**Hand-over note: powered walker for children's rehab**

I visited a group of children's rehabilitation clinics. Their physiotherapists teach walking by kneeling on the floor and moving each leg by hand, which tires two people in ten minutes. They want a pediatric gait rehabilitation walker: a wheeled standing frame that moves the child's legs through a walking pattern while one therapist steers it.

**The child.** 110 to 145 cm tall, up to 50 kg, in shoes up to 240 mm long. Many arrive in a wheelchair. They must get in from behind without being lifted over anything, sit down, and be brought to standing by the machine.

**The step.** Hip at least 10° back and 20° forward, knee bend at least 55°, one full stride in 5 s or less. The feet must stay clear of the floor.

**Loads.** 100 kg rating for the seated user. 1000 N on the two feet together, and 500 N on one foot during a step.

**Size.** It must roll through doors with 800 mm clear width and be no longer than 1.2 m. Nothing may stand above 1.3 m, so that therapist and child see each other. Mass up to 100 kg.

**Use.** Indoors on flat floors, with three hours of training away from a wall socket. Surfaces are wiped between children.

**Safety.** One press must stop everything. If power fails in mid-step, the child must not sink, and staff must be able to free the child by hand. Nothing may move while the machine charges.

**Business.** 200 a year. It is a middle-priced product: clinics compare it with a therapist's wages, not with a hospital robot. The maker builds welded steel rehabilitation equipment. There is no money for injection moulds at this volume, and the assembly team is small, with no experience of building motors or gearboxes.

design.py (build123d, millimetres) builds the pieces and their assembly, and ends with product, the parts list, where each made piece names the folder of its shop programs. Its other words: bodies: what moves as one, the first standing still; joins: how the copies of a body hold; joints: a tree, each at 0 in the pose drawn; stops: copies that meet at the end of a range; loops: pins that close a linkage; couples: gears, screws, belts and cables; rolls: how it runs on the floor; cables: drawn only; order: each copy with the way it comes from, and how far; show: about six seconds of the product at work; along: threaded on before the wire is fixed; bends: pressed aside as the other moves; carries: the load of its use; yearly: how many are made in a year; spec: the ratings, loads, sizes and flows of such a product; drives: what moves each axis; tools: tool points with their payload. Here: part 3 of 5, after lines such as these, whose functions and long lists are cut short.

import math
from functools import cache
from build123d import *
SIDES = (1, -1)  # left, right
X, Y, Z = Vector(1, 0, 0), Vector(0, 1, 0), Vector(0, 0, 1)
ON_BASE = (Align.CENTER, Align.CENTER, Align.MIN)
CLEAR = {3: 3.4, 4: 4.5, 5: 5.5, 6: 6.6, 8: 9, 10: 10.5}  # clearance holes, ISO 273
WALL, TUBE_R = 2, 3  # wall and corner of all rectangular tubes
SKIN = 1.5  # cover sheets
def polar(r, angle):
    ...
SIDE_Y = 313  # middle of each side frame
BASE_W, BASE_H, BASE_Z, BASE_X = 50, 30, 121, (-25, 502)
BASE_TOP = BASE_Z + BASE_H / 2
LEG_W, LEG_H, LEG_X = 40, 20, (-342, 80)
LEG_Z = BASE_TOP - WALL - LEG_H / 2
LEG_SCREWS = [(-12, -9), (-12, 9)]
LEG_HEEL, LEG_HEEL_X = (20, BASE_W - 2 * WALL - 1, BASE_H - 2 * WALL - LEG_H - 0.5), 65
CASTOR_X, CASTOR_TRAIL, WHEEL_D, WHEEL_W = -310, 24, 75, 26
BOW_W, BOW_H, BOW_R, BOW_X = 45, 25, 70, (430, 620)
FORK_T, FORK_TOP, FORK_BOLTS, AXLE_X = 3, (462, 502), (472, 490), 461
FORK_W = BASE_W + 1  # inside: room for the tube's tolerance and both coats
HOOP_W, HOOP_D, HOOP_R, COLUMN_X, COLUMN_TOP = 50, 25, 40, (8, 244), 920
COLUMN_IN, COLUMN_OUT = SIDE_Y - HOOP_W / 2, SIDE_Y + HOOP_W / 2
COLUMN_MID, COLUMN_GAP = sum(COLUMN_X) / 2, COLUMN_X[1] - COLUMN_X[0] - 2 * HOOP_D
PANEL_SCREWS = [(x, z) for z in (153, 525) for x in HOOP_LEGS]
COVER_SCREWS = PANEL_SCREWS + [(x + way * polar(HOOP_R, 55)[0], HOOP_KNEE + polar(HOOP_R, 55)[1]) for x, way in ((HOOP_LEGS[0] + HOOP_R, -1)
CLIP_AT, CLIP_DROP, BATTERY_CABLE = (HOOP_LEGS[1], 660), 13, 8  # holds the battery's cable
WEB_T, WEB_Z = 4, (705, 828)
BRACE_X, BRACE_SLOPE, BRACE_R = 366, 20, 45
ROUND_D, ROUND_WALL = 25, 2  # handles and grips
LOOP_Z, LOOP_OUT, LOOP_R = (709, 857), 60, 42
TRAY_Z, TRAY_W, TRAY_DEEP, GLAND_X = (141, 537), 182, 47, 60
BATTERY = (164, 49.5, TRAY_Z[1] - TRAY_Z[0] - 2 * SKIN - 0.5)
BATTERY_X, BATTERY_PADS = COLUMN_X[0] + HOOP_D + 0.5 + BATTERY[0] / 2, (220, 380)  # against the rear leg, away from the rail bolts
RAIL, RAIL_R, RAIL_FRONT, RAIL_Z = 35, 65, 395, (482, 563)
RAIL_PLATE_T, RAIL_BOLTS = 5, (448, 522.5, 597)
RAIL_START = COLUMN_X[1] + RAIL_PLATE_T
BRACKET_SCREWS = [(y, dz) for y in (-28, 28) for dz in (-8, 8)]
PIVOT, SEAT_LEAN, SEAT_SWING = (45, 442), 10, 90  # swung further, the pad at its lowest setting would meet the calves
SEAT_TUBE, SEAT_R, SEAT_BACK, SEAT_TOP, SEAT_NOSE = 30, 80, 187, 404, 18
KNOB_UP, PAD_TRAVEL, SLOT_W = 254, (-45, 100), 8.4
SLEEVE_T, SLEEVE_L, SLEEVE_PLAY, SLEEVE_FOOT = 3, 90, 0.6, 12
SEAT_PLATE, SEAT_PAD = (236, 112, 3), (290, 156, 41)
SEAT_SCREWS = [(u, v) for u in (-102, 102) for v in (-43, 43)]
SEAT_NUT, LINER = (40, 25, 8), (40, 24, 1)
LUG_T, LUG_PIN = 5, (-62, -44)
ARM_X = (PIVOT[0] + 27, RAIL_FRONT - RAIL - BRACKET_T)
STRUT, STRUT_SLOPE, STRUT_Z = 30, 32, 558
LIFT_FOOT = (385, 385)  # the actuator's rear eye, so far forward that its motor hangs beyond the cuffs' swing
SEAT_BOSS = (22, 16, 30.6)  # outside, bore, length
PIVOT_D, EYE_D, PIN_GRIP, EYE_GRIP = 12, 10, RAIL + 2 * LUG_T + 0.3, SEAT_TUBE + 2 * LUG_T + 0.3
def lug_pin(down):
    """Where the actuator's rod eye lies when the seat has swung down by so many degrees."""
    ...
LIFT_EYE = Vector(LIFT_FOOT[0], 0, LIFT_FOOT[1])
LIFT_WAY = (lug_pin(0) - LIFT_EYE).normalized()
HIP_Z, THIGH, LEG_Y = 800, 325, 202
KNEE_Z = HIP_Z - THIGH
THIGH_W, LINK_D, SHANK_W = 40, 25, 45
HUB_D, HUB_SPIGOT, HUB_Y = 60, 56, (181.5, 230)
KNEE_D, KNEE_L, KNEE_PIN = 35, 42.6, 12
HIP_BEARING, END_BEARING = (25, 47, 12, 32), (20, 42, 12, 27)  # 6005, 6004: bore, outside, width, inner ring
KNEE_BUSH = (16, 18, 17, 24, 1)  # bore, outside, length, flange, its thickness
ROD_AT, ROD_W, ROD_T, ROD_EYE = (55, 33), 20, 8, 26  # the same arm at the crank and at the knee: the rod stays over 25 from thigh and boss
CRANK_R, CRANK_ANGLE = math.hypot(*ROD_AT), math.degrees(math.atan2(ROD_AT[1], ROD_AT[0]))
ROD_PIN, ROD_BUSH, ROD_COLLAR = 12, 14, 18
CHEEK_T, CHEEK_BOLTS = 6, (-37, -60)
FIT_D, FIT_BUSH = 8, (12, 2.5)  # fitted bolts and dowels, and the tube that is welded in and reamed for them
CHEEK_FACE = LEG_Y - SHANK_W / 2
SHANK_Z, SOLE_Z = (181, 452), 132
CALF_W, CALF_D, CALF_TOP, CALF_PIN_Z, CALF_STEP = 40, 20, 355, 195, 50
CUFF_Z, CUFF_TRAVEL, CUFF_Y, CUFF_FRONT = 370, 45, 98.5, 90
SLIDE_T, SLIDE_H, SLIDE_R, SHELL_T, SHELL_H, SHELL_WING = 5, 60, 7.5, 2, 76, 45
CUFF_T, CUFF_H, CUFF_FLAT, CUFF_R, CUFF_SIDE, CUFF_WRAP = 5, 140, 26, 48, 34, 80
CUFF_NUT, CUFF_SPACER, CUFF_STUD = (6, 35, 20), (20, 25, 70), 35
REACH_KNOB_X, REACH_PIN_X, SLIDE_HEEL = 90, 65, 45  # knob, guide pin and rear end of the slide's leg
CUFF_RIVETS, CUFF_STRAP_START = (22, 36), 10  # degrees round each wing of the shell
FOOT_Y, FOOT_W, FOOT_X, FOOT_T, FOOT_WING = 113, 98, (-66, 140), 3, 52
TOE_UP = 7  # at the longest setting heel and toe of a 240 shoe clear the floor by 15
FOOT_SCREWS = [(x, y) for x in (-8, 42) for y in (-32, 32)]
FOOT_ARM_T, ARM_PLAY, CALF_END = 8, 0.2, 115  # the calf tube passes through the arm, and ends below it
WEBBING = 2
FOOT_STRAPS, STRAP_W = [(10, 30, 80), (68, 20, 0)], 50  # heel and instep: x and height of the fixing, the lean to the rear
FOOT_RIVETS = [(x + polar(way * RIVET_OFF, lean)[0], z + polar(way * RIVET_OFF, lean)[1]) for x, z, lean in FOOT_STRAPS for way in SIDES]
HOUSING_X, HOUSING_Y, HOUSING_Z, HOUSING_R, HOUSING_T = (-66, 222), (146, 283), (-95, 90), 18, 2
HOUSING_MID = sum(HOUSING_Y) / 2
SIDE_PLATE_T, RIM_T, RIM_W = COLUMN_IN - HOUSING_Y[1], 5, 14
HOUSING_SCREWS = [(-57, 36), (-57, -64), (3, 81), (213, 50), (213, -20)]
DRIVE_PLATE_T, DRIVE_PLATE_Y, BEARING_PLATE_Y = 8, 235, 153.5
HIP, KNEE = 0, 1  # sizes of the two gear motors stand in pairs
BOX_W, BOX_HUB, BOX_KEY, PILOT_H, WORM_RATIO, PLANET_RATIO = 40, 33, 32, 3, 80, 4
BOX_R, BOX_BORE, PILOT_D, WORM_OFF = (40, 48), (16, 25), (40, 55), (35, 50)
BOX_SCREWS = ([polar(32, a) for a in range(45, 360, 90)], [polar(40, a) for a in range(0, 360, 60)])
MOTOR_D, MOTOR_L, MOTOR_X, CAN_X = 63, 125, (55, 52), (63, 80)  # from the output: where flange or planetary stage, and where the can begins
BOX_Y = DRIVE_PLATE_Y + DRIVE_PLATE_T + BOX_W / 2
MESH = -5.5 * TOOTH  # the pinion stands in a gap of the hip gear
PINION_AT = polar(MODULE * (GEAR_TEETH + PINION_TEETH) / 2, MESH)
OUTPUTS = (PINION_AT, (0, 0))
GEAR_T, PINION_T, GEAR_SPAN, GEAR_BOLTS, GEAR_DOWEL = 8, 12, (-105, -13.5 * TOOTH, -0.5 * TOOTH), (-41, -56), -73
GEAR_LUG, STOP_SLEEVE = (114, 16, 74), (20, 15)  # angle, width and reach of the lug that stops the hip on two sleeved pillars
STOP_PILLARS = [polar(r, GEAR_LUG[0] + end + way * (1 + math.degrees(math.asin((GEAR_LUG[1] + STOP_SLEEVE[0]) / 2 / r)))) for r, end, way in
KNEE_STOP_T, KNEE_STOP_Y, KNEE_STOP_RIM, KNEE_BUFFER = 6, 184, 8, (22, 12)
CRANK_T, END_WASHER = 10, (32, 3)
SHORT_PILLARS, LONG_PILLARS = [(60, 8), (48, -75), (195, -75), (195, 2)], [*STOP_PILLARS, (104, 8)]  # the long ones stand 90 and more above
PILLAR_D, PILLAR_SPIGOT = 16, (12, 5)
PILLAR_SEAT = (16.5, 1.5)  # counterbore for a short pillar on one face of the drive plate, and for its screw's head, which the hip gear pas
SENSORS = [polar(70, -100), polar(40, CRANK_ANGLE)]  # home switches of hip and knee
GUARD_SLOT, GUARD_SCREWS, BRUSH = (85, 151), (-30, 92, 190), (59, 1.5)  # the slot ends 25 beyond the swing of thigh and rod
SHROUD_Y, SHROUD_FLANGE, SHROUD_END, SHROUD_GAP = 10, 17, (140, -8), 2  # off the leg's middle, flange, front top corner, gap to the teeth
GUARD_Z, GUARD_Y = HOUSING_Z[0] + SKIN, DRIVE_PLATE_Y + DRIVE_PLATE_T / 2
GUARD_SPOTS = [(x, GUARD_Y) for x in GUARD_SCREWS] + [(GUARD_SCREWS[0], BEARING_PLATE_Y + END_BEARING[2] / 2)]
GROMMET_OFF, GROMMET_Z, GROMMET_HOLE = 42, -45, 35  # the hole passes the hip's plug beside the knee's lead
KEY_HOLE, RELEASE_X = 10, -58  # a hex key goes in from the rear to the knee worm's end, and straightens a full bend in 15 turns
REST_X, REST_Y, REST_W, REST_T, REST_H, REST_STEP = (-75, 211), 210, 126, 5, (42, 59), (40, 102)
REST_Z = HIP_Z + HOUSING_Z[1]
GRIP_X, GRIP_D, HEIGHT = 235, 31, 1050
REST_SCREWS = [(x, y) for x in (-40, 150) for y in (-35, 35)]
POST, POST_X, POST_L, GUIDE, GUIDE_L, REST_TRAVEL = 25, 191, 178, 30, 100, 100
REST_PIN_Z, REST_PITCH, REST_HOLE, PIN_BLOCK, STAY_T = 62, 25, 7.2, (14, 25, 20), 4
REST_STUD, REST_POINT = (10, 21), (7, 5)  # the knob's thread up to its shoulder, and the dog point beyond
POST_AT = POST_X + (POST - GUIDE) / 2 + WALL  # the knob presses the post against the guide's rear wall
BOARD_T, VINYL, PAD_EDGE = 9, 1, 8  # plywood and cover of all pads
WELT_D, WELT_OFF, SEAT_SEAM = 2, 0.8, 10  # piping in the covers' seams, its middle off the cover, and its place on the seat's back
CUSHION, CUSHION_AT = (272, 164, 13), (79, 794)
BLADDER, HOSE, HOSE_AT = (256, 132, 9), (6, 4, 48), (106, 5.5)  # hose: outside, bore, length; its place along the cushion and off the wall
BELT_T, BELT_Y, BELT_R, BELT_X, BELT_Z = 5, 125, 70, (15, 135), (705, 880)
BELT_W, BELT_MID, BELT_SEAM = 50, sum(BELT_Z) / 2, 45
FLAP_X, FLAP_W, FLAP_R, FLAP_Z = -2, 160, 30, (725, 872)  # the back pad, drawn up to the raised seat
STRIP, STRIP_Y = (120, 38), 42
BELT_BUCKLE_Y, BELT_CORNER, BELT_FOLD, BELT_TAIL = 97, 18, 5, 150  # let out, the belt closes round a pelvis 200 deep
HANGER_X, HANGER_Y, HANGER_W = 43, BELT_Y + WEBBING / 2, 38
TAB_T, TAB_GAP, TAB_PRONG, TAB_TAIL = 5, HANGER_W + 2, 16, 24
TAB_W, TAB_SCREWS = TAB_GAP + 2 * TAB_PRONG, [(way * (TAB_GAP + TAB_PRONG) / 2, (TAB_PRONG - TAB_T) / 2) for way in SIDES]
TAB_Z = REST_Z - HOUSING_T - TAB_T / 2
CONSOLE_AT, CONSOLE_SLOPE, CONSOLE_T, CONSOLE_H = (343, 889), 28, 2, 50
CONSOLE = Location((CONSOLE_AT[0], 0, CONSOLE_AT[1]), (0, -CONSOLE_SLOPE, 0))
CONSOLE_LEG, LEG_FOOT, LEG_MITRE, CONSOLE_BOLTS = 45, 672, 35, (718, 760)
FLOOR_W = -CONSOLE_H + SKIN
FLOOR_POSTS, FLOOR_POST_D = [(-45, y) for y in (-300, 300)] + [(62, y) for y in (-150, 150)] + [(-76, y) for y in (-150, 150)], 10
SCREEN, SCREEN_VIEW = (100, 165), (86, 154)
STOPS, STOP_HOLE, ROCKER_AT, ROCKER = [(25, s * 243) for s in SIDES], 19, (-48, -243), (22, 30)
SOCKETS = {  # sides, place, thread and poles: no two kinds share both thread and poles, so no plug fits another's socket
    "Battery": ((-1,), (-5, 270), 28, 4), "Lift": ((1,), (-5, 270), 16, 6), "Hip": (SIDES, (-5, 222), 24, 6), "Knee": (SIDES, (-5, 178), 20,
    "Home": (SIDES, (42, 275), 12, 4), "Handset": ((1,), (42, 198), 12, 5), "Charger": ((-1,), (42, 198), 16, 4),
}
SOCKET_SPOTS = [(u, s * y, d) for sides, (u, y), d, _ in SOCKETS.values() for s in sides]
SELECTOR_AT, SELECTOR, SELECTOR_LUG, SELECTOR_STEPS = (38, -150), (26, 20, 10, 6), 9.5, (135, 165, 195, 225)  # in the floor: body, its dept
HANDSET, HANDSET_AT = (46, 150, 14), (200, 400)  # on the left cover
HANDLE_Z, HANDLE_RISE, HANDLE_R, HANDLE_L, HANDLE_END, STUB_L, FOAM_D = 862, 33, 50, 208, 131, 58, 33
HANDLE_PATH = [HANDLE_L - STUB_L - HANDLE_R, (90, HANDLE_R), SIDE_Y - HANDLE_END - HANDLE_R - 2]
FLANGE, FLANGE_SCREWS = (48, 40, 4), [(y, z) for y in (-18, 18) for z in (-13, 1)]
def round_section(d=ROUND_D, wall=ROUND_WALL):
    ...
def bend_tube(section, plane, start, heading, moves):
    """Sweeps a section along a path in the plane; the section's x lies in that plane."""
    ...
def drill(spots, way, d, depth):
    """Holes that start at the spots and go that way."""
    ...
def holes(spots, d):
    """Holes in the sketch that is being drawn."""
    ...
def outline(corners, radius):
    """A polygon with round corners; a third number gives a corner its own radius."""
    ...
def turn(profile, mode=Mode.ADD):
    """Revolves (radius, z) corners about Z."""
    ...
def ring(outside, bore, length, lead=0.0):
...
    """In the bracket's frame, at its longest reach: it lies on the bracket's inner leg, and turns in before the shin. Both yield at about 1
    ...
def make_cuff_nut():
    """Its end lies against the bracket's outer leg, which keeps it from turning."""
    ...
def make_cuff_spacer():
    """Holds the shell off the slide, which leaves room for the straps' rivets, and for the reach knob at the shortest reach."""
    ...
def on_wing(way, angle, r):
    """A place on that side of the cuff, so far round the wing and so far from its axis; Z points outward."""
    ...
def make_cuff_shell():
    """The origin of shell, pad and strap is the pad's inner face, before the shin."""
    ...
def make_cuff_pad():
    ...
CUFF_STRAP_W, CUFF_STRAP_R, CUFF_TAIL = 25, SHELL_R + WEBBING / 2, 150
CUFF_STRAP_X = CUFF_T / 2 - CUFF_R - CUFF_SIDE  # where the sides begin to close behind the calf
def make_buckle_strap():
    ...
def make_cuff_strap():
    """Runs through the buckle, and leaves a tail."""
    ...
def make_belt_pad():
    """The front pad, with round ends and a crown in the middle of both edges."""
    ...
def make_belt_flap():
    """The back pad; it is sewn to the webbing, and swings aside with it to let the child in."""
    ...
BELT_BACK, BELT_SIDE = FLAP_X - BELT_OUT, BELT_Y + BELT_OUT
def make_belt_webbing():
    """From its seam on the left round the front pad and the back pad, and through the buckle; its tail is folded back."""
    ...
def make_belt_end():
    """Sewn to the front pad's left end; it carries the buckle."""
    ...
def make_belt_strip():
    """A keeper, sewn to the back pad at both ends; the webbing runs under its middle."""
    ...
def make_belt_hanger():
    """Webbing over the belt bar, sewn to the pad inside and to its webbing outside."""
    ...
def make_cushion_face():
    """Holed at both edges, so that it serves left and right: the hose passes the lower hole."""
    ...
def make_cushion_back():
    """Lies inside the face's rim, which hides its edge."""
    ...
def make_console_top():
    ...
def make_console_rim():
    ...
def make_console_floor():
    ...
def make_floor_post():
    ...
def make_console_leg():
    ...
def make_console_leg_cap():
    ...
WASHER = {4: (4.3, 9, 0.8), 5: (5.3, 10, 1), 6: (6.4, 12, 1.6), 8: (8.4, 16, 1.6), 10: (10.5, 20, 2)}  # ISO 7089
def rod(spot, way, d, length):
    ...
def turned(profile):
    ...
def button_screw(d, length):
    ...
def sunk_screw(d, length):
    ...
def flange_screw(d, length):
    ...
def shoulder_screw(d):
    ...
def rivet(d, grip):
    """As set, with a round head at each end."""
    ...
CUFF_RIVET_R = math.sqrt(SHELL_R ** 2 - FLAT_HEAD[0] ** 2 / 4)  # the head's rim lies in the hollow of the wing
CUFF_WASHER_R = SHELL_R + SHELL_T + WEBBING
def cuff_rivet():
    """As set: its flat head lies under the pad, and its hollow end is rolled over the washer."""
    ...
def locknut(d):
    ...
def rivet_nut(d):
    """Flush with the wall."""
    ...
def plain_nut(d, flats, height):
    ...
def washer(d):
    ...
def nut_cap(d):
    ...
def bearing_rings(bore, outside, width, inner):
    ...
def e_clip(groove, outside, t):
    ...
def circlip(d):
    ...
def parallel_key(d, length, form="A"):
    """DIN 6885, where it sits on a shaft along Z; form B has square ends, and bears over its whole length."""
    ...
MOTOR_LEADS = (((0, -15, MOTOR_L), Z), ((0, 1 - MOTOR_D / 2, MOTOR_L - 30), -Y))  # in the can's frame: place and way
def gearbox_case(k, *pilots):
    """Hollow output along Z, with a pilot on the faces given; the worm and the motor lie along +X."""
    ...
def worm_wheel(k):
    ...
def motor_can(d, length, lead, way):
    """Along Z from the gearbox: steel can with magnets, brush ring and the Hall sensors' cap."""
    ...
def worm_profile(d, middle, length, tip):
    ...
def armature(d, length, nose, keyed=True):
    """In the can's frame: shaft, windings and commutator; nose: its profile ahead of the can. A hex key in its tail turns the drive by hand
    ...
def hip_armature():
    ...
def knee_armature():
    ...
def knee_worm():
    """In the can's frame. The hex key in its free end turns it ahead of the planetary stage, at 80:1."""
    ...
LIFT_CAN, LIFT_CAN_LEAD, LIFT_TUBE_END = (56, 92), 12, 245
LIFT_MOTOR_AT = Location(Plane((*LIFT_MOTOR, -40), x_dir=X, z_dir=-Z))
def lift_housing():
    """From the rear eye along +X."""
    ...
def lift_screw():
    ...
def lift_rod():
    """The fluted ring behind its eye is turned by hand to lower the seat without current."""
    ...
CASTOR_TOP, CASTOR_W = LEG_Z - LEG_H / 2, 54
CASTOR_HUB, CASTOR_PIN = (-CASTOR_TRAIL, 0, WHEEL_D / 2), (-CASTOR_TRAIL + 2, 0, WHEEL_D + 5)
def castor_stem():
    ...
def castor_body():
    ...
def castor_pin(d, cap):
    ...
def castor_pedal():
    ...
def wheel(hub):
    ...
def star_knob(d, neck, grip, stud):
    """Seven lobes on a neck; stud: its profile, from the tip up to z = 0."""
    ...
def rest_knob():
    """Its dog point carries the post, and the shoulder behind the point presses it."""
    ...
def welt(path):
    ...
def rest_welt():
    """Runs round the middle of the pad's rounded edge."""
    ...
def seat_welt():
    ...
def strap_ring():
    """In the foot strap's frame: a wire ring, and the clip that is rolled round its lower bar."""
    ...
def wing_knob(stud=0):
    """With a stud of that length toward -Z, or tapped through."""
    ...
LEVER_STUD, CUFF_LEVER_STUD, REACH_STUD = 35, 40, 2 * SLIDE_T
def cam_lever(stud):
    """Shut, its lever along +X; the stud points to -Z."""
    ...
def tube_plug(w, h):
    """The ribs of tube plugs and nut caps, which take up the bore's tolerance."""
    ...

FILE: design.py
def handle_sleeve():
    with BuildPart() as part:
        bend_tube(round_section(FOAM_D, (FOAM_D - GRIP_BORE) / 2), Plane.XY, (-3, 0), 0, [HANDLE_PATH[0] + 3, HANDLE_PATH[1], HANDLE_PATH[2] + 2])
    return part.part


def screen():
    with BuildPart() as part:
        Box(*SCREEN, 1.6, align=ON_BASE)
        with Locations((0, 0, 1)):
            Box(*SCREEN_VIEW, 1, align=ON_BASE, mode=Mode.SUBTRACT)
        Box(SCREEN[0] - 6, SCREEN[1] - 6, 14, align=(Align.CENTER, Align.CENTER, Align.MAX))
    return part.part


def rocker():
    u, y = ROCKER[0] - 0.2, ROCKER[1] - 0.2
    with BuildPart() as part:
        Box(u + 4, y + 4, 2.5, align=ON_BASE)
        extrude(Plane.YZ * outline([(-12, 2), (12, 2), (12, 5), (0, 6), (-12, 10)], 0), 8.5, both=True)
        barbed = [(y / 2, 0), (y / 2, -CONSOLE_T), (y / 2 + 0.6, -CONSOLE_T), (y / 2, -9), (y / 2, -20)]
        extrude(Plane.YZ * outline(barbed + [(-a, b) for a, b in barbed[::-1]], 0), u / 2, both=True)
    return part.part


SELECTOR_BUSH, SELECTOR_SHAFT = 7, 18  # beyond the floor


def selector():
    """z = 0 is the floor's outside; the body lies behind it, and its peg in the floor."""
    body, deep, bush, shaft = SELECTOR
    with BuildPart() as part:
        turn([(0, -SKIN - deep), (body / 2, -SKIN - deep), (body / 2, -SKIN), (bush / 2, -SKIN), (bush / 2, SELECTOR_BUSH), (shaft / 2, SELECTOR_BUSH), (shaft / 2, SELECTOR_SHAFT), (0, SELECTOR_SHAFT)])
        rod((SELECTOR_LUG, 0, -SKIN), Z, 3, SKIN)
    return part.part


def selector_knob():
    """In the selector's frame; its pointer lies along +X."""
    foot = SELECTOR_BUSH + 0.5
    with BuildPart() as part:
        turn([(0, foot), (10, foot), (9, foot + 13), (0, foot + 13)])
        extrude(Plane.XY.offset(foot) * outline([(-13, -3.5), (8, -3.5), (16, 0), (8, 3.5), (-13, 3.5)], 1), 15)
        drill([(0, 0, foot)], Z, SELECTOR[3] - 0.04, SELECTOR_SHAFT - foot)
    return part.part


def handset():
    with BuildPart() as part:
        with BuildSketch():
            RectangleRounded(*HANDSET[:2], 9)
        extrude(amount=HANDSET[2])
        fillet(part.edges().group_by(Axis.Z)[-1], 2)
        with Locations((0, 15, HANDSET[2])):
            with GridLocations(22, 18, 2, 5):
                Cylinder(6.5, 0.6, align=ON_BASE)
    return part.part


def handset_holder():
    w, _, t = HANDSET
    with BuildPart() as part:
        Box(w + 4, 60, t + 3.5, align=ON_BASE)
        with Locations((0, 2, 2)):
            Box(w, 60, t, align=ON_BASE, mode=Mode.SUBTRACT)
            Box(w - 6, 60, 2 * t, align=ON_BASE, mode=Mode.SUBTRACT)
    return part.part


def buckle(width, bar=0):
    """Both straps pass through it along X: the inner one is made fast, and the cam grips the outer. bar: the thickness of a bar between them."""
    top = 2 * WEBBING + bar
    with BuildPart() as part:
        with BuildSketch(Plane.XY.offset(-2)):
            RectangleRounded(26, width + 8, 3)
        extrude(amount=top + 5)
        Box(26, width + 0.4, top, align=ON_BASE, mode=Mode.SUBTRACT)
        if bar:
            with Locations((0, 0, WEBBING)):
                Box(20, width + 1, bar, align=ON_BASE)
        with Locations((0, 0, top - 0.4)):
            Box(4, width, 1, align=ON_BASE)  # the cam's teeth
        extrude(Plane.XZ * outline([(x, top + z) for x, z in ((-11, 3), (12, 3), (12, 4.5), (-6, 6.5), (-11, 5))], 0), width / 2 - 2, both=True)
    return part.part


BARB_D, BARB_L = HOSE[1] + 0.4, 8


def bulb():
    """Hangs on its barb, whose root is the origin."""
    with BuildPart() as part:
        with BuildSketch(Plane.XZ):
            with Locations((0, -42)):
                Ellipse(17, 30)
            Rectangle(10, 16, align=(Align.CENTER, Align.MAX))
            split(bisect_by=Plane.YZ)
        revolve(axis=Axis.Z)
        rod((0, 0, 0), Z, BARB_D, BARB_L)
        drill([(0, 0, BARB_L)], -Z, 2.5, BARB_L + 10)
    return part.part


def bladder():
    """Empty of pressure; its barb points to -Y."""
    film, root = 0.5, (HOSE_AT[0], -BLADDER[1] / 2, 0)
    with BuildPart() as part:
        Box(*BLADDER)
        Box(*[size - 2 * film for size in BLADDER], mode=Mode.SUBTRACT)
        rod(root, -Y, BARB_D, BARB_L)
        drill([Vector(root) + Y * film], -Y, 2.5, BARB_L + film)
    return part.part


def slot_brush():
    with BuildPart() as part:
        with BuildSketch():
            with Locations((HOUSING_X[0] + HOUSING_T + 1, 0)):
                Rectangle(GUARD_SLOT[1] - HOUSING_X[0], BRUSH[0], align=(Align.MIN, Align.CENTER))
            Rectangle(KNEE_D + 2, SHANK_W + 1, mode=Mode.SUBTRACT)
            with Locations((ROD_AT[0], 0)):
                Rectangle(ROD_EYE + 2, ROD_T + 2, mode=Mode.SUBTRACT)
        extrude(amount=BRUSH[1] / 2, both=True)
    return part.part


CLIP_OFF = BATTERY_CABLE / 2 + 1.1  # from the wall to the cable's middle


def cable_clip():
    """The origin is its screw; the cable lies along X."""
    with BuildPart() as part:
        with BuildSketch(Plane.YZ):
            with Locations((CLIP_DROP, CLIP_OFF)):
                Circle(CLIP_OFF)
            with Locations((-5, 0)):
                Rectangle(CLIP_DROP + 5, SKIN, align=(Align.MIN, Align.MIN))
            holes([(CLIP_DROP, CLIP_OFF)], BATTERY_CABLE + 0.2)
        extrude(amount=5, both=True)
        drill([(0, 0, 0)], Z, CLEAR[4], SKIN)
    return part.part


def cable_tie():
    """Round the lower rail, with the cable of 6 under its middle."""
    half, low = RAIL / 2, -RAIL / 2 - 6.8
    inner = outline([(-half, half), (-half, -half - 1), (-4, low), (4, low), (half, -half - 1), (half, half)], TUBE_R)
    outer = offset(inner, 1)
    with BuildPart() as part:
        extrude(outer - inner, 2.4, both=True)
    return part.part


def battery():
    with BuildPart() as part:
        Box(*BATTERY, align=ON_BASE)
        fillet(part.edges().filter_by(Axis.X), 2)
    return part.part


def home_switch(length):
    return turned([(0, -5), (4.5, -5), (4.5, 0), (4, 0), (4, length), (0, length)])


SOCKET_IN, PLUG_OUT = 16, 44


def socket(kind):
    r = SOCKETS[kind][2] / 2
    return turned([(0, -SOCKET_IN), (r, -SOCKET_IN), (r, 0), (r + 2, 0), (r + 2, 2), (r, 2), (r, 10), (0, 10)])


def plug(kind):
    r = SOCKETS[kind][2] / 2
    return turned([(0, 10), (r, 10), (r, 3), (r + 1.5, 3), (r + 1.5, 15), (r - 1, 16), (r - 1, 32), (r / 4 + 3, 37), (r / 4 + 3, PLUG_OUT), (0, PLUG_OUT)])


def socket_cap(kind):
    r = SOCKETS[kind][2] / 2
    return turned([(0, 10), (r, 10), (r, 3), (r + 1.5, 3), (r + 1.5, 12), (r + 0.5, 13), (0, 13)])


SWITCH_L = (27.5, 15)  # each face 1 mm from its target
STOP_DEEP = 32
GRIP_BORE = ROUND_D - 0.6  # stretched on its tube
RIVET_GRIP = FOOT_T + WEBBING + WASHER[4][2]


# Places

def at(spot, way, x_way=None):
    """The piece's Z points that way."""
    return Location(Plane(spot, x_dir=x_way, z_dir=way))


def upright(x, y, z, angle=0):
    """A plate drawn in XY stands fore and aft, turned nose-up by the angle."""
    return at((x, y, z), -Y, X.rotate(Axis.Y, -angle))


def across(s, x, y, z, angle=0):
    """A round piece lies across the machine on side s, with its Z outward."""
    return at((x, s * y, z), s * Y, X.rotate(Axis.Y, -angle))


def handed(s, x, y, z):
    """A piece drawn for the left side is turned over for the right."""
    return Location((x, s * y, z), (90 - 90 * s, 0, 0))


def handle_at(s, along=0):
    return Location((COLUMN_X[1] + FLANGE[2], s * SIDE_Y, HANDLE_Z), (0, -HANDLE_RISE, 0)) * Location((along, 0, 0), (90 + 90 * s, 0, 0))


def under_console(u, y):
    return CONSOLE * at((u, y, -CONSOLE_H), -Z)


SEAT = Location((PIVOT[0], 0, PIVOT[1]), (0, SEAT_LEAN, 0))
PAD = SEAT * Location((-SEAT_BACK, 0, KNOB_UP))
PAD_BACK = PAD * at((SEAT_TUBE / 2 + SLEEVE_PLAY, 0, 0), X, Z)
PAD_FACE = PAD_BACK * Location((0, 0, SEAT_PLATE[2] + VINYL))
LIFT = at(LIFT_EYE, LIFT_WAY.rotate(Axis.Y, 90), LIFT_WAY)
PINION_TURN = MESH + 180


def box_at(s, k):
    """The hip's motor hangs down, the knee's points forward."""
    return upright(OUTPUTS[k][0], s * BOX_Y, HIP_Z + OUTPUTS[k][1], (-90, 0)[k])


def motor_at(s, k):
    return box_at(s, k) * Location(Plane((CAN_X[k], WORM_OFF[k], 0), x_dir=-Z, z_dir=X))


def foot_at(s, y, z):
    """A place on the foot, which is tilted about the calf tube's way into the arm; z counts from the sole."""
    return Location((0, s * y, CALF_FOOT), (0, -TOE_UP, 0)) * Location((0, 0, FOOT_T + z))


ROD_TOP, ROD_FOOT = (ROD_AT[0], HIP_Z + ROD_AT[1]), (ROD_AT[0], KNEE_Z + ROD_AT[1])
CHEEK_IN, CHEEK_OUT = CHEEK_FACE - CHEEK_T, LEG_Y + SHANK_W / 2 + CHEEK_T
KNEE_Y = LEG_Y - KNEE_L / 2
FORK_OUT = FORK_W / 2 + FORK_T
STRAP_RIVETS = [(x, way, z) for x, z in FOOT_RIVETS for way in SIDES]
HOSE_TOP, TIES_Y = CUSHION_AT[1] - BLADDER[1] / 2, (110, 190)
BULB_AT = (CUSHION_AT[0] + HOSE_AT[0], HOUSING_Y[0] - HOSE_AT[1], HOSE_TOP - HOSE[2])
BATTERY_PAD = (COLUMN_X[1] - HOOP_D - BATTERY_X - BATTERY[0] / 2, 40, 60)  # as squeezed from 30

if __name__ == "__main__":
    def copies(piece, places):
        return [place * piece for place in places]

    def pair(piece, place):
        return [place(s) * piece for s in SIDES]

    shanks = lambda s: Location((0, s * LEG_Y, KNEE_Z))
    cuffs = lambda s: handed(s, CUFF_FRONT, CUFF_Y, CUFF_Z)
    rests = lambda s: Location((REST_MID, s * REST_Y, REST_Z + REST_T))
    castors = lambda s: Location((CASTOR_X, s * SIDE_Y, 0))
    cushions = lambda s: at((CUSHION_AT[0], s * HOUSING_Y[0], CUSHION_AT[1]), -s * Y, X)
    hip_rings, end_rings = (bearing_rings(*b) for b in (HIP_BEARING, END_BEARING))
    hip_seats = [across(s, 0, y, HIP_Z) for s in SIDES for y in (HUB_Y[0], HUB_Y[1] - HIP_BEARING[2])]
    pinions = lambda s, y=BOX_Y: across(s, PINION_AT[0], y, HIP_Z + PINION_AT[1], PINION_TURN)
    straps = [foot_at(s, FOOT_Y, z) * Location((x, 0, 0), (0, -90 - lean, 0)) * handed(s, 0, 0, 0) for s in SIDES for x, z, lean in FOOT_STRAPS]
    sockets = lambda kind: [under_console(SOCKETS[kind][1][0], s * SOCKETS[kind][1][1]) for s in SOCKETS[kind][0]]
    socket_nuts = lambda size: copies(plain_nut(size, size + 3, 3), [CONSOLE * Location((u, y, FLOOR_W)) for u, y, d in SOCKET_SPOTS if d == size])
    rod_pins = lambda out: [across(s, x, CHEEK_FACE + out, z) for s in SIDES for x, z in (ROD_TOP, ROD_FOOT)]
    fork_nuts = [at((x, s * (SIDE_Y - FORK_OUT), BASE_Z), -s * Y) for s in SIDES for x in FORK_BOLTS]
    cheek_nuts = lambda out: [across(s, 0, CHEEK_OUT + out, KNEE_Z + z) for s in SIDES for z in CHEEK_BOLTS]
    strap_rivets = lambda out: [foot_at(s, FOOT_Y, z) * at((x, s * way * (STRAP_Y + WEBBING / 2 + out), 0), s * way * Y) for s in SIDES for x, way, z in STRAP_RIVETS]
    cuff_rivets = lambda r: [cuffs(s) * on_wing(way, angle, r) for s in SIDES for way in SIDES for angle in CUFF_RIVETS]
    selector_place = CONSOLE * at((*SELECTOR_AT, -CONSOLE_H), -Z, X)
    key_plug = turned([(0, -4), (KEY_HOLE / 2 - 0.5, -4), (KEY_HOLE / 2 + 0.4, -HOUSING_T), (KEY_HOLE / 2, -HOUSING_T), (KEY_HOLE / 2, 0), (KEY_HOLE / 2 + 1, 0), (KEY_HOLE / 2 + 0.5, 0.8), (0, 0.8)])
    t_nut = turned([(2.5, 1 - BOARD_T), (T_NUT[0] / 2, 1 - BOARD_T), (T_NUT[0] / 2, 0), (T_NUT[1] / 2, 0), (T_NUT[1] / 2, T_NUT[2]), (2.5, T_NUT[2])])
    clip_place = at((CLIP_AT[0], -COLUMN_IN, CLIP_AT[1] - CLIP_DROP), Y, -X)
    seat_bush = turned([(PIVOT_D / 2, -12), (SEAT_BOSS[1] / 2 + 0.022, -12), (SEAT_BOSS[1] / 2 + 0.022, 0), (11, 0), (11, 2), (PIVOT_D / 2, 2)])
    grommet = turned([(8, -4), (GROMMET_HOLE / 2, -4), (GROMMET_HOLE / 2 + 1.5, -HOUSING_T), (GROMMET_HOLE / 2, -HOUSING_T), (GROMMET_HOLE / 2, 0), (GROMMET_HOLE / 2 + 3, 0), (GROMMET_HOLE / 2 + 3, 2), (8, 2)])
    stop_button = turned([(0, -STOP_DEEP), (STOP_HOLE / 2, -STOP_DEEP), (STOP_HOLE / 2, 0), (12, 0), (12, 4), (9, 5), (9, 12), (15.5, 14), (15.5, 20), (12, 23), (0, 24)])
    grip = turned([(GRIP_BORE / 2, 0), (GRIP_D / 2, 0), (GRIP_D / 2, GRIP_L - 2), (GRIP_D / 2 - 2, GRIP_L), (0, GRIP_L), (0, GRIP_L - 3), (GRIP_BORE / 2, GRIP_L - 3)])
    handle_plug = turned([(0, -12), (ROUND_D / 2 - ROUND_WALL + 0.02, -12), (ROUND_D / 2 - ROUND_WALL + 0.02, 0), (ROUND_D / 2, 0), (ROUND_D / 2, 2), (0, 2)])
    bore, outside, length, flange, lip = KNEE_BUSH

    knee_bush = turned([(bore / 2 + 0.015, lip - length), (outside / 2 + 0.02, lip - length), (outside / 2 + 0.02, 0), (flange / 2, 0), (flange / 2, lip), (bore / 2 + 0.015, lip)])
    dowel = turned([(0, 0), (FIT_D / 2 - 0.8, 0), (FIT_D / 2, 0.8), (FIT_D / 2, 44.2), (FIT_D / 2 - 0.8, 45), (0, 45)])

    assembly = Compound(children=[
        *pair(make_base_tube(), lambda s: Location((0, s * SIDE_Y, BASE_Z))),  # Base tube
        *pair(make_column_hoop(), lambda s: Location((0, s * SIDE_Y, BASE_TOP))),  # Column hoop
        *copies(make_column_bush(), [at((COLUMN_X[1], s * SIDE_Y, z), -X) for s in SIDES for z in RAIL_BOLTS + CONSOLE_BOLTS]),  # Column bush
        *pair(make_column_web(), lambda s: upright(0, s * (COLUMN_IN + WEB_T / 2), HIP_Z)),  # Column web
        *pair(make_brace(), lambda s: Location((BRACE_X, s * SIDE_Y, BASE_TOP))),  # Brace
        *pair(make_loop_handle(), lambda s: Location((COLUMN_X[0], s * SIDE_Y, LOOP_Z[0]))),  # Loop handle
        *pair(make_column_cover(), lambda s: upright(0, s * (COLUMN_OUT + SKIN / 2), 0)),  # Column cover
        *[across(s, x, COLUMN_OUT + SKIN, z) * button_screw(4, 12) for s in SIDES for x, z in COVER_SCREWS],  # Cover screw
        *[across(s, x, COLUMN_OUT, z) * rivet_nut(4) for s in SIDES for x, z in COVER_SCREWS],  # Cover nut
        Location((COLUMN_MID, -COLUMN_IN, TRAY_Z[0])) * make_battery_tray(),  # Battery tray-1
        *[at((x, SKIN - COLUMN_IN, z), Y) * button_screw(4, 12) for x, z in PANEL_SCREWS],  # Tray screw
        *[at((x, -COLUMN_IN, z), Y) * rivet_nut(4) for x, z in PANEL_SCREWS],  # Tray nut
        clip_place * rivet_nut(4),  # Clip nut-1
        clip_place * cable_clip(),  # Cable clip-1
        clip_place * Location((0, 0, SKIN)) * button_screw(4, 12),  # Clip screw-1
        Location((BATTERY_X, -SIDE_Y, TRAY_Z[0] + SKIN)) * battery(),  # Battery-1
        *copies(Box(*BATTERY_PAD), [Location((COLUMN_X[1] - HOOP_D - BATTERY_PAD[0] / 2, -SIDE_Y, z)) for z in BATTERY_PADS]),  # Battery pad
        *pair(make_rear_leg(), lambda s: Location((0, s * SIDE_Y, LEG_Z))),  # Rear leg
        *pair(make_leg_plug(), lambda s: Location((LEG_X[0], s * SIDE_Y, CASTOR_TOP + WALL))),  # Leg plug
        *pair(make_nut_bar(), lambda s: Location((LEG_X[1], s * SIDE_Y, BASE_TOP - 2 * WALL))),  # Nut bar
        *pair(make_leg_heel(), lambda s: Location((LEG_HEEL_X, s * SIDE_Y, CASTOR_TOP))),  # Leg heel
        *[Location((x, s * SIDE_Y + y, BASE_TOP)) * button_screw(8, 12) for s in SIDES for x, y in LEG_SCREWS],  # Leg screw
        *pair(castor_stem(), castors),  # Castor stem
        *pair(castor_body(), castors),  # Castor body
        *pair(castor_pedal(), castors),  # Castor pedal
        *pair(wheel(WHEEL_W + 1.6), lambda s: castors(s) * at(CASTOR_HUB, Y)),  # Castor wheel
        *pair(castor_pin(8, 32), lambda s: castors(s) * at(CASTOR_HUB, Y)),  # Castor axle
        *pair(castor_pin(4, 13), lambda s: castors(s) * at(CASTOR_PIN, Y)),  # Castor brake pin
        Location((BOW_X[0], 0, BASE_Z)) * make_front_bow(),  # Front bow-1
        *copies(make_fork_cheek(), [upright(AXLE_X, s * SIDE_Y + way * (FORK_W + FORK_T) / 2, WHEEL_D / 2) for s in SIDES for way in SIDES]),  # Fork cheek
        *pair(make_fork_bridge(), lambda s: Location((sum(FORK_TOP) / 2, s * SIDE_Y, BASE_TOP))),  # Fork bridge
        *[across(s, x, SIDE_Y + FORK_OUT, BASE_Z) * button_screw(6, 65) for s in SIDES for x in FORK_BOLTS],  # Fork bolt
        *copies(locknut(6), fork_nuts),  # Fork nut
        *copies(nut_cap(6), fork_nuts),  # Fork nut cap
        *pair(wheel(FORK_W - 0.6), lambda s: across(s, AXLE_X, SIDE_Y, WHEEL_D / 2)),  # Front wheel
        *pair(button_screw(8, 70), lambda s: across(s, AXLE_X, SIDE_Y + FORK_OUT, WHEEL_D / 2)),  # Axle bolt
        *pair(washer(8), lambda s: at((AXLE_X, s * (SIDE_Y - FORK_OUT), WHEEL_D / 2), -s * Y)),  # Axle washer
        *pair(locknut(8), lambda s: at((AXLE_X, s * (SIDE_Y - FORK_OUT - WASHER[8][2]), WHEEL_D / 2), -s * Y)),  # Axle nut

        *copies(make_rail(), [Location((RAIL_START, 0, z)) for z in RAIL_Z]),  # Rail
        *copies(make_rail_bush(), [at((RAIL_FRONT, y, z + dz), -X) for z in RAIL_Z for y, dz in BRACKET_SCREWS]),  # Rail bush
        Location((RAIL_FRONT - RAIL / 2, 0, RAIL_Z[0] + RAIL / 2)) * make_rail_post(),  # Rail post-1
        *pair(make_rail_plate(), lambda s: at((COLUMN_X[1], s * SIDE_Y, RAIL_BOLTS[1]), X, Y)),  # Rail plate
        *[at((RAIL_START, s * SIDE_Y, z), X) * button_screw(8, 40) for s in SIDES for z in RAIL_BOLTS],  # Rail bolt
        *[at((COLUMN_X[1] - HOOP_D, s * SIDE_Y, z), -X) * locknut(8) for s in SIDES for z in RAIL_BOLTS],  # Rail nut
        at((ARM_X[1], 0, PIVOT[1]), X, Y) * make_bracket_plate(),  # Bracket plate-1
        *[at((RAIL_FRONT, y, z + dz), X) * button_screw(8, 45) for z in RAIL_Z for y, dz in BRACKET_SCREWS],  # Bracket screw
        Location((ARM_X[0], 0, PIVOT[1])) * make_seat_arm(),  # Seat arm-1
        Location((ARM_X[1] - polar(STRUT_L, STRUT_SLOPE)[0], 0, PIVOT[1] + RAIL / 2), (0, -STRUT_SLOPE, 0)) * make_seat_strut(),  # Seat strut-1
        *pair(make_pivot_cheek(), lambda s: upright(PIVOT[0], s * (RAIL + LUG_T) / 2, PIVOT[1])),  # Pivot cheek
        *pair(make_lift_lug(), lambda s: upright(LIFT_FOOT[0], s * (RAIL + LUG_T) / 2, LIFT_FOOT[1])),  # Lift lug
        SEAT * make_seat_tube(),  # Seat tube-1
        SEAT * at((0, -SEAT_BOSS[2] / 2, 0), Y) * make_seat_boss(),  # Seat boss-1
        *pair(seat_bush, lambda s: SEAT * across(s, 0, SEAT_BOSS[2] / 2, 0)),  # Seat bush
        *pair(make_seat_lug(), lambda s: SEAT * upright(LUG_PIN[0], s * (SEAT_TUBE + LUG_T) / 2, LUG_PIN[1])),  # Seat lug
        SEAT * Location((-SEAT_BACK, 0, SEAT_TOP)) * tube_plug(SEAT_TUBE, SEAT_TUBE),  # Seat tube plug-1
        at((PIVOT[0], RAIL / 2 + LUG_T, PIVOT[1]), -Y) * make_pivot_pin(),  # Pivot pin-1
        at((PIVOT[0], RAIL / 2 + LUG_T - PIN_GRIP, PIVOT[1]), -Y, Z * -1) * e_clip(*CLIPS[PIVOT_D]),  # Pivot clip-1
        at(LIFT_EYE + Y * (RAIL / 2 + LUG_T), -Y) * make_lift_pin(),  # Lift pin-1
        at(LIFT_EYE + Y * (RAIL / 2 + LUG_T - PIN_GRIP), -Y, Z) * e_clip(*CLIPS[EYE_D]),  # Lift clip-1
        at(lug_pin(0) + Y * (SEAT_TUBE / 2 + LUG_T), -Y) * make_eye_pin(),  # Eye pin-1
        at(lug_pin(0) + Y * (SEAT_TUBE / 2 + LUG_T - EYE_GRIP), -Y, Z) * e_clip(*CLIPS[EYE_D]),  # Eye clip-1
        *copies(cable_tie(), [upright(RAIL_FRONT - RAIL / 2, y, RAIL_Z[0]) for y in TIES_Y]),  # Cable tie
        LIFT * lift_housing(),  # Lift housing-1
        LIFT * LIFT_MOTOR_AT * motor_can(*LIFT_CAN, (0, LIFT_CAN_LEAD, LIFT_CAN[1]), Z),  # Lift stator-1
        LIFT * LIFT_MOTOR_AT * armature(*LIFT_CAN, worm_profile(12, -40, 20, -54.9)),  # Lift armature-1
        LIFT * lift_screw(),  # Lift lead screw-1
        LIFT * lift_rod(),  # Lift rod-1
        PAD * make_seat_sleeve(),  # Seat sleeve-1
        PAD * at((WALL - SEAT_TUBE / 2, 0, 0), X, Z) * make_seat_liner(),  # Seat liner-1
        PAD_BACK * make_seat_plate(),  # Seat plate-1
        PAD * at((WALL + LINER[2] - SEAT_TUBE / 2, 0, 0), X, Z) * make_seat_nut(),  # Seat nut-1
        PAD * at((-SEAT_TUBE / 2 - SLEEVE_T, 0, 0), -X, Z) * star_knob(50, 20, 15, [(0, -15), (4, -15), (4, 0)]),  # Star knob-1
        PAD_FACE * make_seat_backing(),  # Seat backing-1
        PAD_FACE * make_seat_board(),  # Seat board-1
        PAD_FACE * make_seat_foam(),  # Seat foam-1
        PAD_FACE * make_seat_cover(),  # Seat cover-1
        PAD_FACE * seat_welt(),  # Seat welt-1
        *[PAD_FACE * Location((u, v, BOARD_T)) * t_nut for u, v in SEAT_SCREWS],  # Seat T-nut
        *[PAD_BACK * at((u, v, 0), -Z) * washer(5) for u, v in SEAT_SCREWS],  # Seat washer
        *[PAD_BACK * at((u, v, -WASHER[5][2]), -Z) * button_screw(5, 12) for u, v in SEAT_SCREWS],  # Seat screw

        *pair(make_side_plate(), lambda s: upright(0, s * (COLUMN_IN - SIDE_PLATE_T / 2), HIP_Z)),  # Side plate
        *pair(make_drive_plate(), lambda s: upright(0, s * (DRIVE_PLATE_Y + DRIVE_PLATE_T / 2), HIP_Z)),  # Drive plate
        *pair(make_bearing_plate(), lambda s: upright(0, s * (BEARING_PLATE_Y + END_BEARING[2] / 2), HIP_Z)),  # Bearing plate
        *copies(make_short_pillar(), [across(s, x, DRIVE_PLATE_Y + DRIVE_PLATE_T - PILLAR_SEAT[1], HIP_Z + z) for s in SIDES for x, z in SHORT_PILLARS]),  # Short pillar
        *copies(make_long_pillar(), [across(s, x, DRIVE_PLATE_Y - LONG_PILLAR_L, HIP_Z + z) for s in SIDES for x, z in LONG_PILLARS]),  # Long pillar
        *[at((x, s * (DRIVE_PLATE_Y + PILLAR_SEAT[1]), HIP_Z + z), -s * Y) * button_screw(8, 20) for s in SIDES for x, z in SHORT_PILLARS],  # Short pillar screw
        *[across(s, x, DRIVE_PLATE_Y + DRIVE_PLATE_T, HIP_Z + z) * flange_screw(8, 20) for s in SIDES for x, z in LONG_PILLARS],  # Long pillar screw
        *[at((x, s * BEARING_PLATE_Y, HIP_Z + z), -s * Y) * flange_screw(8, 25) for s in SIDES for x, z in LONG_PILLARS],  # Bearing plate screw
        *[across(s, x, COLUMN_IN + WEB_T, HIP_Z + z) * button_screw(8, 25) for s in SIDES for x, z in SHORT_PILLARS],  # Hip unit bolt
        *pair(gearbox_case(HIP, *SIDES), lambda s: box_at(s, HIP)),  # Gearbox
        *pair(worm_wheel(HIP), pinions),  # Worm wheel
        *pair(motor_can(MOTOR_D, MOTOR_L, *MOTOR_LEADS[HIP]), lambda s: motor_at(s, HIP)),  # Motor stator
        *pair(hip_armature(), lambda s: motor_at(s, HIP)),  # Motor armature
        box_at(1, KNEE) * gearbox_case(KNEE, 1),  # Left knee gearbox-1
        box_at(-1, KNEE) * gearbox_case(KNEE, -1),  # Right knee gearbox-1
        *pair(worm_wheel(KNEE), lambda s: across(s, 0, BOX_Y, HIP_Z, CRANK_ANGLE)),  # Knee worm wheel
        *pair(motor_can(MOTOR_D, MOTOR_L, *MOTOR_LEADS[KNEE]), lambda s: motor_at(s, KNEE)),  # Knee stator
        *pair(knee_armature(), lambda s: motor_at(s, KNEE)),  # Knee armature
        *pair(knee_worm(), lambda s: motor_at(s, KNEE)),  # Knee worm
        *[at((x + dx, s * DRIVE_PLATE_Y, HIP_Z + z + dz), -s * Y) * button_screw(6, 16) for s in SIDES for (x, z), spots in zip(OUTPUTS, BOX_SCREWS) for dx, dz in spots],  # Gearbox screw
        *pair(make_pinion(), pinions),  # Pinion
        *pair(parallel_key(BOX_BORE[HIP], BOX_KEY), pinions),  # Gearbox key
        *pair(circlip(BOX_BORE[HIP]), lambda s: pinions(s, WHEEL_Y[1])),  # Gearbox circlip
        *pair(make_crank_shaft(), lambda s: across(s, 0, BOX_Y, HIP_Z, CRANK_ANGLE)),  # Crank shaft
        *pair(make_crank(), lambda s: upright(0, s * CRANK_Y, HIP_Z, CRANK_ANGLE)),  # Crank
        *pair(parallel_key(BOX_BORE[KNEE], BOX_KEY, "B"), lambda s: across(s, 0, BOX_Y, HIP_Z, CRANK_ANGLE)),  # Crank key
        *pair(make_shaft_ring(), lambda s: across(s, 0, HUB_Y[1], HIP_Z)),  # Shaft ring
        *pair(make_end_washer(), lambda s: across(s, 0, WHEEL_Y[1], HIP_Z)),  # End washer
        *pair(sunk_screw(END_TAP[0], 20), lambda s: across(s, 0, WHEEL_Y[1] + END_WASHER[1], HIP_Z)),  # End screw
        *pair(end_rings[0], lambda s: across(s, 0, BEARING_PLATE_Y, HIP_Z)),  # End bearing inner
        *pair(end_rings[1], lambda s: across(s, 0, BEARING_PLATE_Y, HIP_Z)),  # End bearing outer
        *pair(circlip(END_BEARING[0]), lambda s: at((0, s * BEARING_PLATE_Y, HIP_Z), -s * Y, X)),  # End circlip
        *copies(turned(ring(STOP_SLEEVE[0], PILLAR_D - 0.4, STOP_SLEEVE[1])), [at((x, s * DRIVE_PLATE_Y, HIP_Z + z), -s * Y) for s in SIDES for x, z in STOP_PILLARS]),  # Stop sleeve
        *copies(turned(ring(KNEE_BUFFER[0], ROD_COLLAR - 0.4, KNEE_BUFFER[1])), rod_pins(0)[::2]),  # Knee buffer
        *pair(home_switch(SWITCH_L[0]), lambda s: across(s, SENSORS[0][0], BEARING_PLATE_Y, HIP_Z + SENSORS[0][1])),  # Hip home switch
        *pair(home_switch(SWITCH_L[1]), lambda s: across(s, SENSORS[1][0], BEARING_PLATE_Y, HIP_Z + SENSORS[1][1])),  # Knee home switch
        *pair(make_gear_guard(), lambda s: handed(s, 0, LEG_Y, HIP_Z + GUARD_Z - SKIN / 2)),  # Gear guard
        upright(0, LEG_Y + SHROUD_Y + SKIN / 2, HIP_Z) * make_shroud(1),  # Left shroud-1
        upright(0, -LEG_Y - SHROUD_Y - SKIN / 2, HIP_Z) * make_shroud(-1),  # Right shroud-1
        *[at((x, s * y, HIP_Z + HOUSING_Z[0]), -Z) * button_screw(3, 8) for s in SIDES for x, y in GUARD_SPOTS],  # Guard screw
        *pair(slot_brush(), lambda s: Location((0, s * LEG_Y, HIP_Z + HOUSING_Z[0] - BRUSH[1] / 2))),  # Slot brush
        Location((0, HOUSING_MID, HIP_Z)) * make_housing_wrap(1),  # Left housing wrap-1
        Location((0, -HOUSING_MID, HIP_Z)) * make_housing_wrap(-1),  # Right housing wrap-1
        *pair(key_plug, lambda s: at((HOUSING_X[0], s * BOX_Y, HIP_Z + WORM_OFF[KNEE]), -X)),  # Release plug
        *pair(make_housing_wall(), lambda s: upright(0, s * (HOUSING_Y[0] + SKIN / 2), HIP_Z)),  # Housing wall
        *pair(make_housing_rim(), lambda s: upright(0, s * (HOUSING_Y[1] - RIM_T / 2), HIP_Z)),  # Housing rim
        *pair(make_post_guide(), lambda s: Location((POST_X, s * HOUSING_MID, REST_Z - HOUSING_T))),  # Post guide
        *pair(make_guide_stay(), lambda s: handed(s, HOUSING_X[1] - HOUSING_T, HOUSING_Y[0] + SKIN, REST_Z - HOUSING_T - GUIDE_L + STAY_T)),  # Guide stay
        *pair(make_pin_block(), lambda s: Location((POST_X + GUIDE / 2, s * HOUSING_MID, HIP_Z + REST_PIN_Z))),  # Pin block
        *pair(make_belt_tab(), lambda s: handed(s, HANGER_X, HANGER_Y, TAB_Z)),  # Belt tab
        *pair(make_belt_bar(), lambda s: handed(s, HANGER_X, HANGER_Y, TAB_Z + TAB_T)),  # Belt bar
        *[Location((HANGER_X + x, s * (HANGER_Y + y), TAB_Z + 1.5 * TAB_T)) * button_screw(5, 10) for s in SIDES for x, y in TAB_SCREWS],  # Belt bar screw
        *[across(s, x, COLUMN_IN, HIP_Z + z) * button_screw(5, 10) for s in SIDES for x, z in HOUSING_SCREWS],  # Housing screw
        *[at((HOUSING_X[1], s * (HOUSING_MID + way * GROMMET_OFF), HIP_Z + GROMMET_Z), X) * grommet for s in SIDES for way in SIDES],  # Grommet
        *pair(rest_knob(), lambda s: at((POST_AT + POST / 2 + REST_STUD[1], s * HOUSING_MID, HIP_Z + REST_PIN_Z), X, Z)),  # Rest pin screw

        *pair(make_thigh_tube(), lambda s: Location((0, s * LEG_Y, HIP_Z))),  # Thigh tube
        *copies(make_thigh_bush(), [across(s, 0, LEG_Y - THIGH_W / 2, HIP_Z + z) for s in SIDES for z in GEAR_BOLTS]),  # Thigh bush
        *pair(make_dowel_bush(), lambda s: across(s, 0, LEG_Y - THIGH_W / 2, HIP_Z + GEAR_DOWEL)),  # Dowel bush
        *pair(make_hip_hub(), lambda s: across(s, 0, HUB_Y[0], HIP_Z)),  # Hip hub
        *pair(make_knee_stop(), lambda s: upright(0, s * (KNEE_STOP_Y + KNEE_STOP_T / 2), HIP_Z)),  # Knee stop
        *pair(make_knee_boss(), lambda s: across(s, 0, KNEE_Y, KNEE_Z)),  # Knee boss
        *pair(make_hip_gear(), lambda s: upright(0, s * (HUB_Y[1] - GEAR_T / 2), HIP_Z)),  # Hip gear
        *[at((0, s * (LEG_Y - THIGH_W / 2), HIP_Z + z), -s * Y) * washer(6) for s in SIDES for z in GEAR_BOLTS],  # Gear washer
        *[at((0, s * (LEG_Y - THIGH_W / 2 - WASHER[6][2]), HIP_Z + z), -s * Y) * button_screw(6, 50) for s in SIDES for z in GEAR_BOLTS],  # Gear screw
        *pair(dowel, lambda s: at((0, s * HUB_Y[1], HIP_Z + GEAR_DOWEL), -s * Y)),  # Gear dowel
        *copies(hip_rings[0], hip_seats),  # Hip bearing inner
        *copies(hip_rings[1], hip_seats),  # Hip bearing outer
        *pair(make_hip_spacer(), lambda s: across(s, 0, HUB_Y[0] + HIP_BEARING[2], HIP_Z)),  # Hip spacer
        *copies(knee_bush, [at((0, s * (LEG_Y + way * KNEE_L / 2), KNEE_Z), s * way * Y) for s in SIDES for way in (-1, 1)]),  # Knee bush
        *pair(make_knee_spacer(), lambda s: across(s, 0, CHEEK_FACE, KNEE_Z)),  # Knee spacer
        *pair(shoulder_screw(KNEE_PIN), lambda s: at((0, s * CHEEK_IN, KNEE_Z), -s * Y)),  # Knee screw
        *pair(washer(10), lambda s: across(s, 0, CHEEK_OUT, KNEE_Z)),  # Knee washer
        *pair(locknut(10), lambda s: across(s, 0, CHEEK_OUT + WASHER[10][2], KNEE_Z)),  # Knee nut
        *pair(nut_cap(10), lambda s: across(s, 0, CHEEK_OUT + WASHER[10][2], KNEE_Z)),  # Knee nut cap
        *pair(make_knee_rod(), lambda s: upright(ROD_TOP[0], s * LEG_Y, ROD_TOP[1])),  # Knee rod
        *copies(turned(ring(ROD_BUSH + 0.04, ROD_PIN + 0.02, ROD_T)), rod_pins(LEG_Y - ROD_T / 2 - CHEEK_FACE)),  # Rod bush
        *copies(make_rod_pin(), rod_pins(0)),  # Rod pin
        *copies(washer(8), rod_pins(PIN_JOURNAL)),  # Rod washer
        *copies(locknut(8), rod_pins(PIN_JOURNAL + WASHER[8][2])),  # Rod nut
        *copies(nut_cap(8), rod_pins(PIN_JOURNAL + WASHER[8][2])[1::2]),  # Rod nut cap
        *pair(make_inner_knee_plate(), lambda s: upright(0, s * (CHEEK_IN + CHEEK_T / 2), KNEE_Z)),  # Inner knee plate
        *pair(make_outer_knee_plate(), lambda s: upright(0, s * (CHEEK_OUT - CHEEK_T / 2), KNEE_Z)),  # Outer knee plate
        *copies(shoulder_screw(FIT_D), [at((0, s * CHEEK_IN, KNEE_Z + z), -s * Y) for s in SIDES for z in CHEEK_BOLTS]),  # Knee plate bolt
        *copies(washer(6), cheek_nuts(0)),  # Knee plate washer
        *copies(locknut(6), cheek_nuts(WASHER[6][2])),  # Knee plate nut
        *copies(nut_cap(6), cheek_nuts(WASHER[6][2])),  # Knee plate cap
        *pair(make_shank_tube(), shanks),  # Shank tube
        *copies(make_shank_bush(), [across(s, 0, CHEEK_FACE, KNEE_Z + z) for s in SIDES for z in CHEEK_BOLTS]),  # Shank bush
        *pair(tube_plug(LINK_D, SHANK_W), lambda s: Location((0, s * LEG_Y, SHANK_Z[1]))),  # Shank plug
        *pair(plain_nut(6, 11, 5), lambda s: at((LINK_D / 2, s * LEG_Y, CALF_PIN_Z), X)),  # Calf weld nut
        *pair(cam_lever(LEVER_STUD), lambda s: at((-LINK_D / 2, s * LEG_Y, CALF_PIN_Z), -X, -Z)),  # Calf lever
        *pair(make_calf_tube(), lambda s: Location((0, s * LEG_Y, CALF_END))),  # Calf tube
        *pair(make_foot_arm(), lambda s: foot_at(s, LEG_Y, -FOOT_T - FOOT_ARM_T / 2) * handed(s, 0, 0, 0)),  # Foot arm
        *pair(make_foot_plate(), lambda s: foot_at(s, FOOT_Y, 0)),  # Foot plate
        *[foot_at(s, FOOT_Y, 0) * Location((x, y, 0)) * button_screw(5, 10) for s in SIDES for x, y in FOOT_SCREWS],  # Foot screw
        *copies(make_foot_strap(), straps),  # Foot strap
        *copies(strap_ring(), straps),  # Strap ring
        *copies(buckle(STRAP_W, RING_WIRE), [place * at((STRAP_SIDE + STRAP_R - WEBBING / 2, 0, 0), X, Y) for place in straps]),  # Strap buckle
        *copies(washer(4), strap_rivets(0)),  # Strap washer
        *copies(rivet(4, RIVET_GRIP), strap_rivets(WASHER[4][2])),  # Strap rivet
        *pair(make_cuff_bracket(), lambda s: handed(s, 0, LEG_Y, CUFF_Z)),  # Cuff bracket
        *pair(cam_lever(CUFF_LEVER_STUD), lambda s: at((-LINK_D / 2 - SLIDE_T, s * LEG_Y, CUFF_Z), -X, -Z)),  # Cuff lever
        *pair(make_cuff_nut(), lambda s: handed(s, LINK_D / 2, LEG_Y, CUFF_Z)),  # Cuff nut
        *pair(make_cuff_slide(), lambda s: handed(s, 0, LEG_Y, CUFF_Z)),  # Cuff slide

        *pair(Cylinder(GUIDE_PIN[0] / 2, GUIDE_PIN[1], align=ON_BASE), lambda s: across(s, REACH_PIN_X, LEG_Y - SLIDE_SIDE - SLIDE_T, CUFF_Z)),  # Guide pin
        *pair(wing_knob(REACH_STUD), lambda s: across(s, REACH_KNOB_X, LEG_Y - BRACKET_SIDE, CUFF_Z, 90)),  # Reach knob
        *pair(make_cuff_shell(), cuffs),  # Cuff shell
        *pair(Cylinder(3, CUFF_STUD, align=ON_BASE), lambda s: cuffs(s) * at((CUFF_T, 0, 0), X)),  # Cuff stud
        *pair(make_cuff_spacer(), lambda s: cuffs(s) * Location((CUFF_T + SHELL_T, 0, 0))),  # Cuff spacer
        *pair(wing_knob(), lambda s: at((SLIDE_X + SLIDE_T, s * CUFF_Y, CUFF_Z), X, Z)),  # Wing knob
        *copies(cuff_rivet(), cuff_rivets(CUFF_RIVET_R)),  # Cuff rivet
        *copies(washer(4), cuff_rivets(CUFF_WASHER_R)),  # Cuff washer
        *pair(make_cuff_pad(), cuffs),  # Cuff pad
        *pair(make_buckle_strap(), cuffs),  # Buckle strap
        *pair(make_cuff_strap(), cuffs),  # Cuff strap
        *pair(buckle(CUFF_STRAP_W), lambda s: cuffs(s) * at((CUFF_STRAP_X - CUFF_STRAP_R + WEBBING / 2, 0, 0), -X, Y)),  # Cuff buckle

        *pair(make_rest_plate(), lambda s: Location((REST_MID, s * REST_Y, REST_Z))),  # Rest plate
        *pair(make_rest_post(), lambda s: Location((POST_AT, s * HOUSING_MID, REST_Z - POST_L))),  # Rest post
        *pair(make_grip_tube(), lambda s: Location((GRIP_X, s * REST_Y, REST_Z + REST_T))),  # Grip tube
        *pair(grip, lambda s: Location((GRIP_X, s * REST_Y, REST_Z + REST_T))),  # Grip
        *pair(make_rest_board(), rests),  # Rest board
        *pair(make_rest_foam(), rests),  # Rest foam
        *pair(make_rest_cover(), rests),  # Rest cover
        *pair(rest_welt(), rests),  # Rest welt
        *pair(welt(Edge.make_line((0, 0, 1), (0, 0, REST_H[0] - PAD_EDGE))), lambda s: rests(s) * Location((-REST_L / 2 - WELT_OFF, 0, 0), (0, PAD_DRAFT, 0))),  # Rest seam
        *[rests(s) * Location((x, y, BOARD_T)) * t_nut for s in SIDES for x, y in REST_NUTS],  # Rest T-nut
        *[at((x, s * REST_Y + y, REST_Z), -Z) * sunk_screw(5, 12) for s in SIDES for x, y in REST_SCREWS],  # Rest screw
        *pair(make_cushion_back(), cushions),  # Cushion back
        *pair(make_cushion_face(), cushions),  # Cushion face
        *pair(bladder(), lambda s: at((CUSHION_AT[0], s * BULB_AT[1], CUSHION_AT[1]), -Y, X)),  # Air bladder
        *pair(turned(ring(*HOSE)), lambda s: Location((BULB_AT[0], s * BULB_AT[1], BULB_AT[2]))),  # Air hose
        *pair(bulb(), lambda s: Location((BULB_AT[0], s * BULB_AT[1], BULB_AT[2]))),  # Hand bulb
        Location((0, 0, BELT_MID)) * make_belt_pad(),  # Belt pad-1
        at((FLAP_X, 0, sum(FLAP_Z) / 2), X, Y) * make_belt_flap(),  # Belt flap-1
        Location((0, 0, BELT_MID)) * make_belt_webbing(),  # Belt webbing-1
        Location((0, 0, BELT_MID)) * make_belt_end(),  # Belt end-1
        at((BELT_BACK + 1.5 * WEBBING, BELT_BUCKLE_Y, BELT_MID), -X, Y) * buckle(BELT_W),  # Belt buckle-1
        *pair(make_belt_strip(), lambda s: at((FLAP_X - BELT_T / 2, s * STRIP_Y, BELT_MID), -X, Z)),  # Belt strip
        *pair(make_belt_hanger(), lambda s: Location((HANGER_X, s * HANGER_Y, TAB_Z + TAB_T))),  # Belt hanger

        CONSOLE * make_console_top(),  # Console top-1
        CONSOLE * make_console_rim(),  # Console rim-1
        *pair(make_console_leg(), lambda s: Location((COLUMN_X[1] + CONSOLE_LEG / 2, s * SIDE_Y, LEG_FOOT))),  # Console leg
        *pair(make_console_leg_cap(), lambda s: Location((COLUMN_X[1] + CONSOLE_LEG / 2, s * SIDE_Y, LEG_FOOT), (0, -LEG_MITRE, 0))),  # Console leg cap
        *copies(make_console_bush(), [at((COLUMN_X[1], s * SIDE_Y, z), X) for s in SIDES for z in CONSOLE_BOLTS]),  # Console bush
        *copies(make_floor_post(), [CONSOLE * Location((u, y, FLOOR_W)) for u, y in FLOOR_POSTS]),  # Floor post
        *[at((COLUMN_X[1] + CONSOLE_LEG, s * SIDE_Y, z), X) * button_screw(8, 80) for s in SIDES for z in CONSOLE_BOLTS],  # Console bolt
        *[at((COLUMN_X[1] - HOOP_D, s * SIDE_Y, z), -X) * locknut(8) for s in SIDES for z in CONSOLE_BOLTS],  # Console nut
        CONSOLE * Location((0, 0, FLOOR_W)) * make_console_floor(),  # Console floor-1
        *[under_console(u, y) * button_screw(4, 10) for u, y in FLOOR_POSTS],  # Floor screw
        CONSOLE * screen(),  # Touchscreen-1
        CONSOLE * Location(ROCKER_AT) * rocker(),  # Power switch-1
        *[CONSOLE * Location(spot) * stop_button for spot in STOPS],  # Stop button
        *copies(plain_nut(STOP_HOLE, 22, 3), [CONSOLE * at((u, y, -CONSOLE_T), -Z) for u, y in STOPS]),  # Stop button nut
        selector_place * selector(),  # Force selector-1
        selector_place * plain_nut(SELECTOR[2], 13, 2.5),  # Selector nut-1
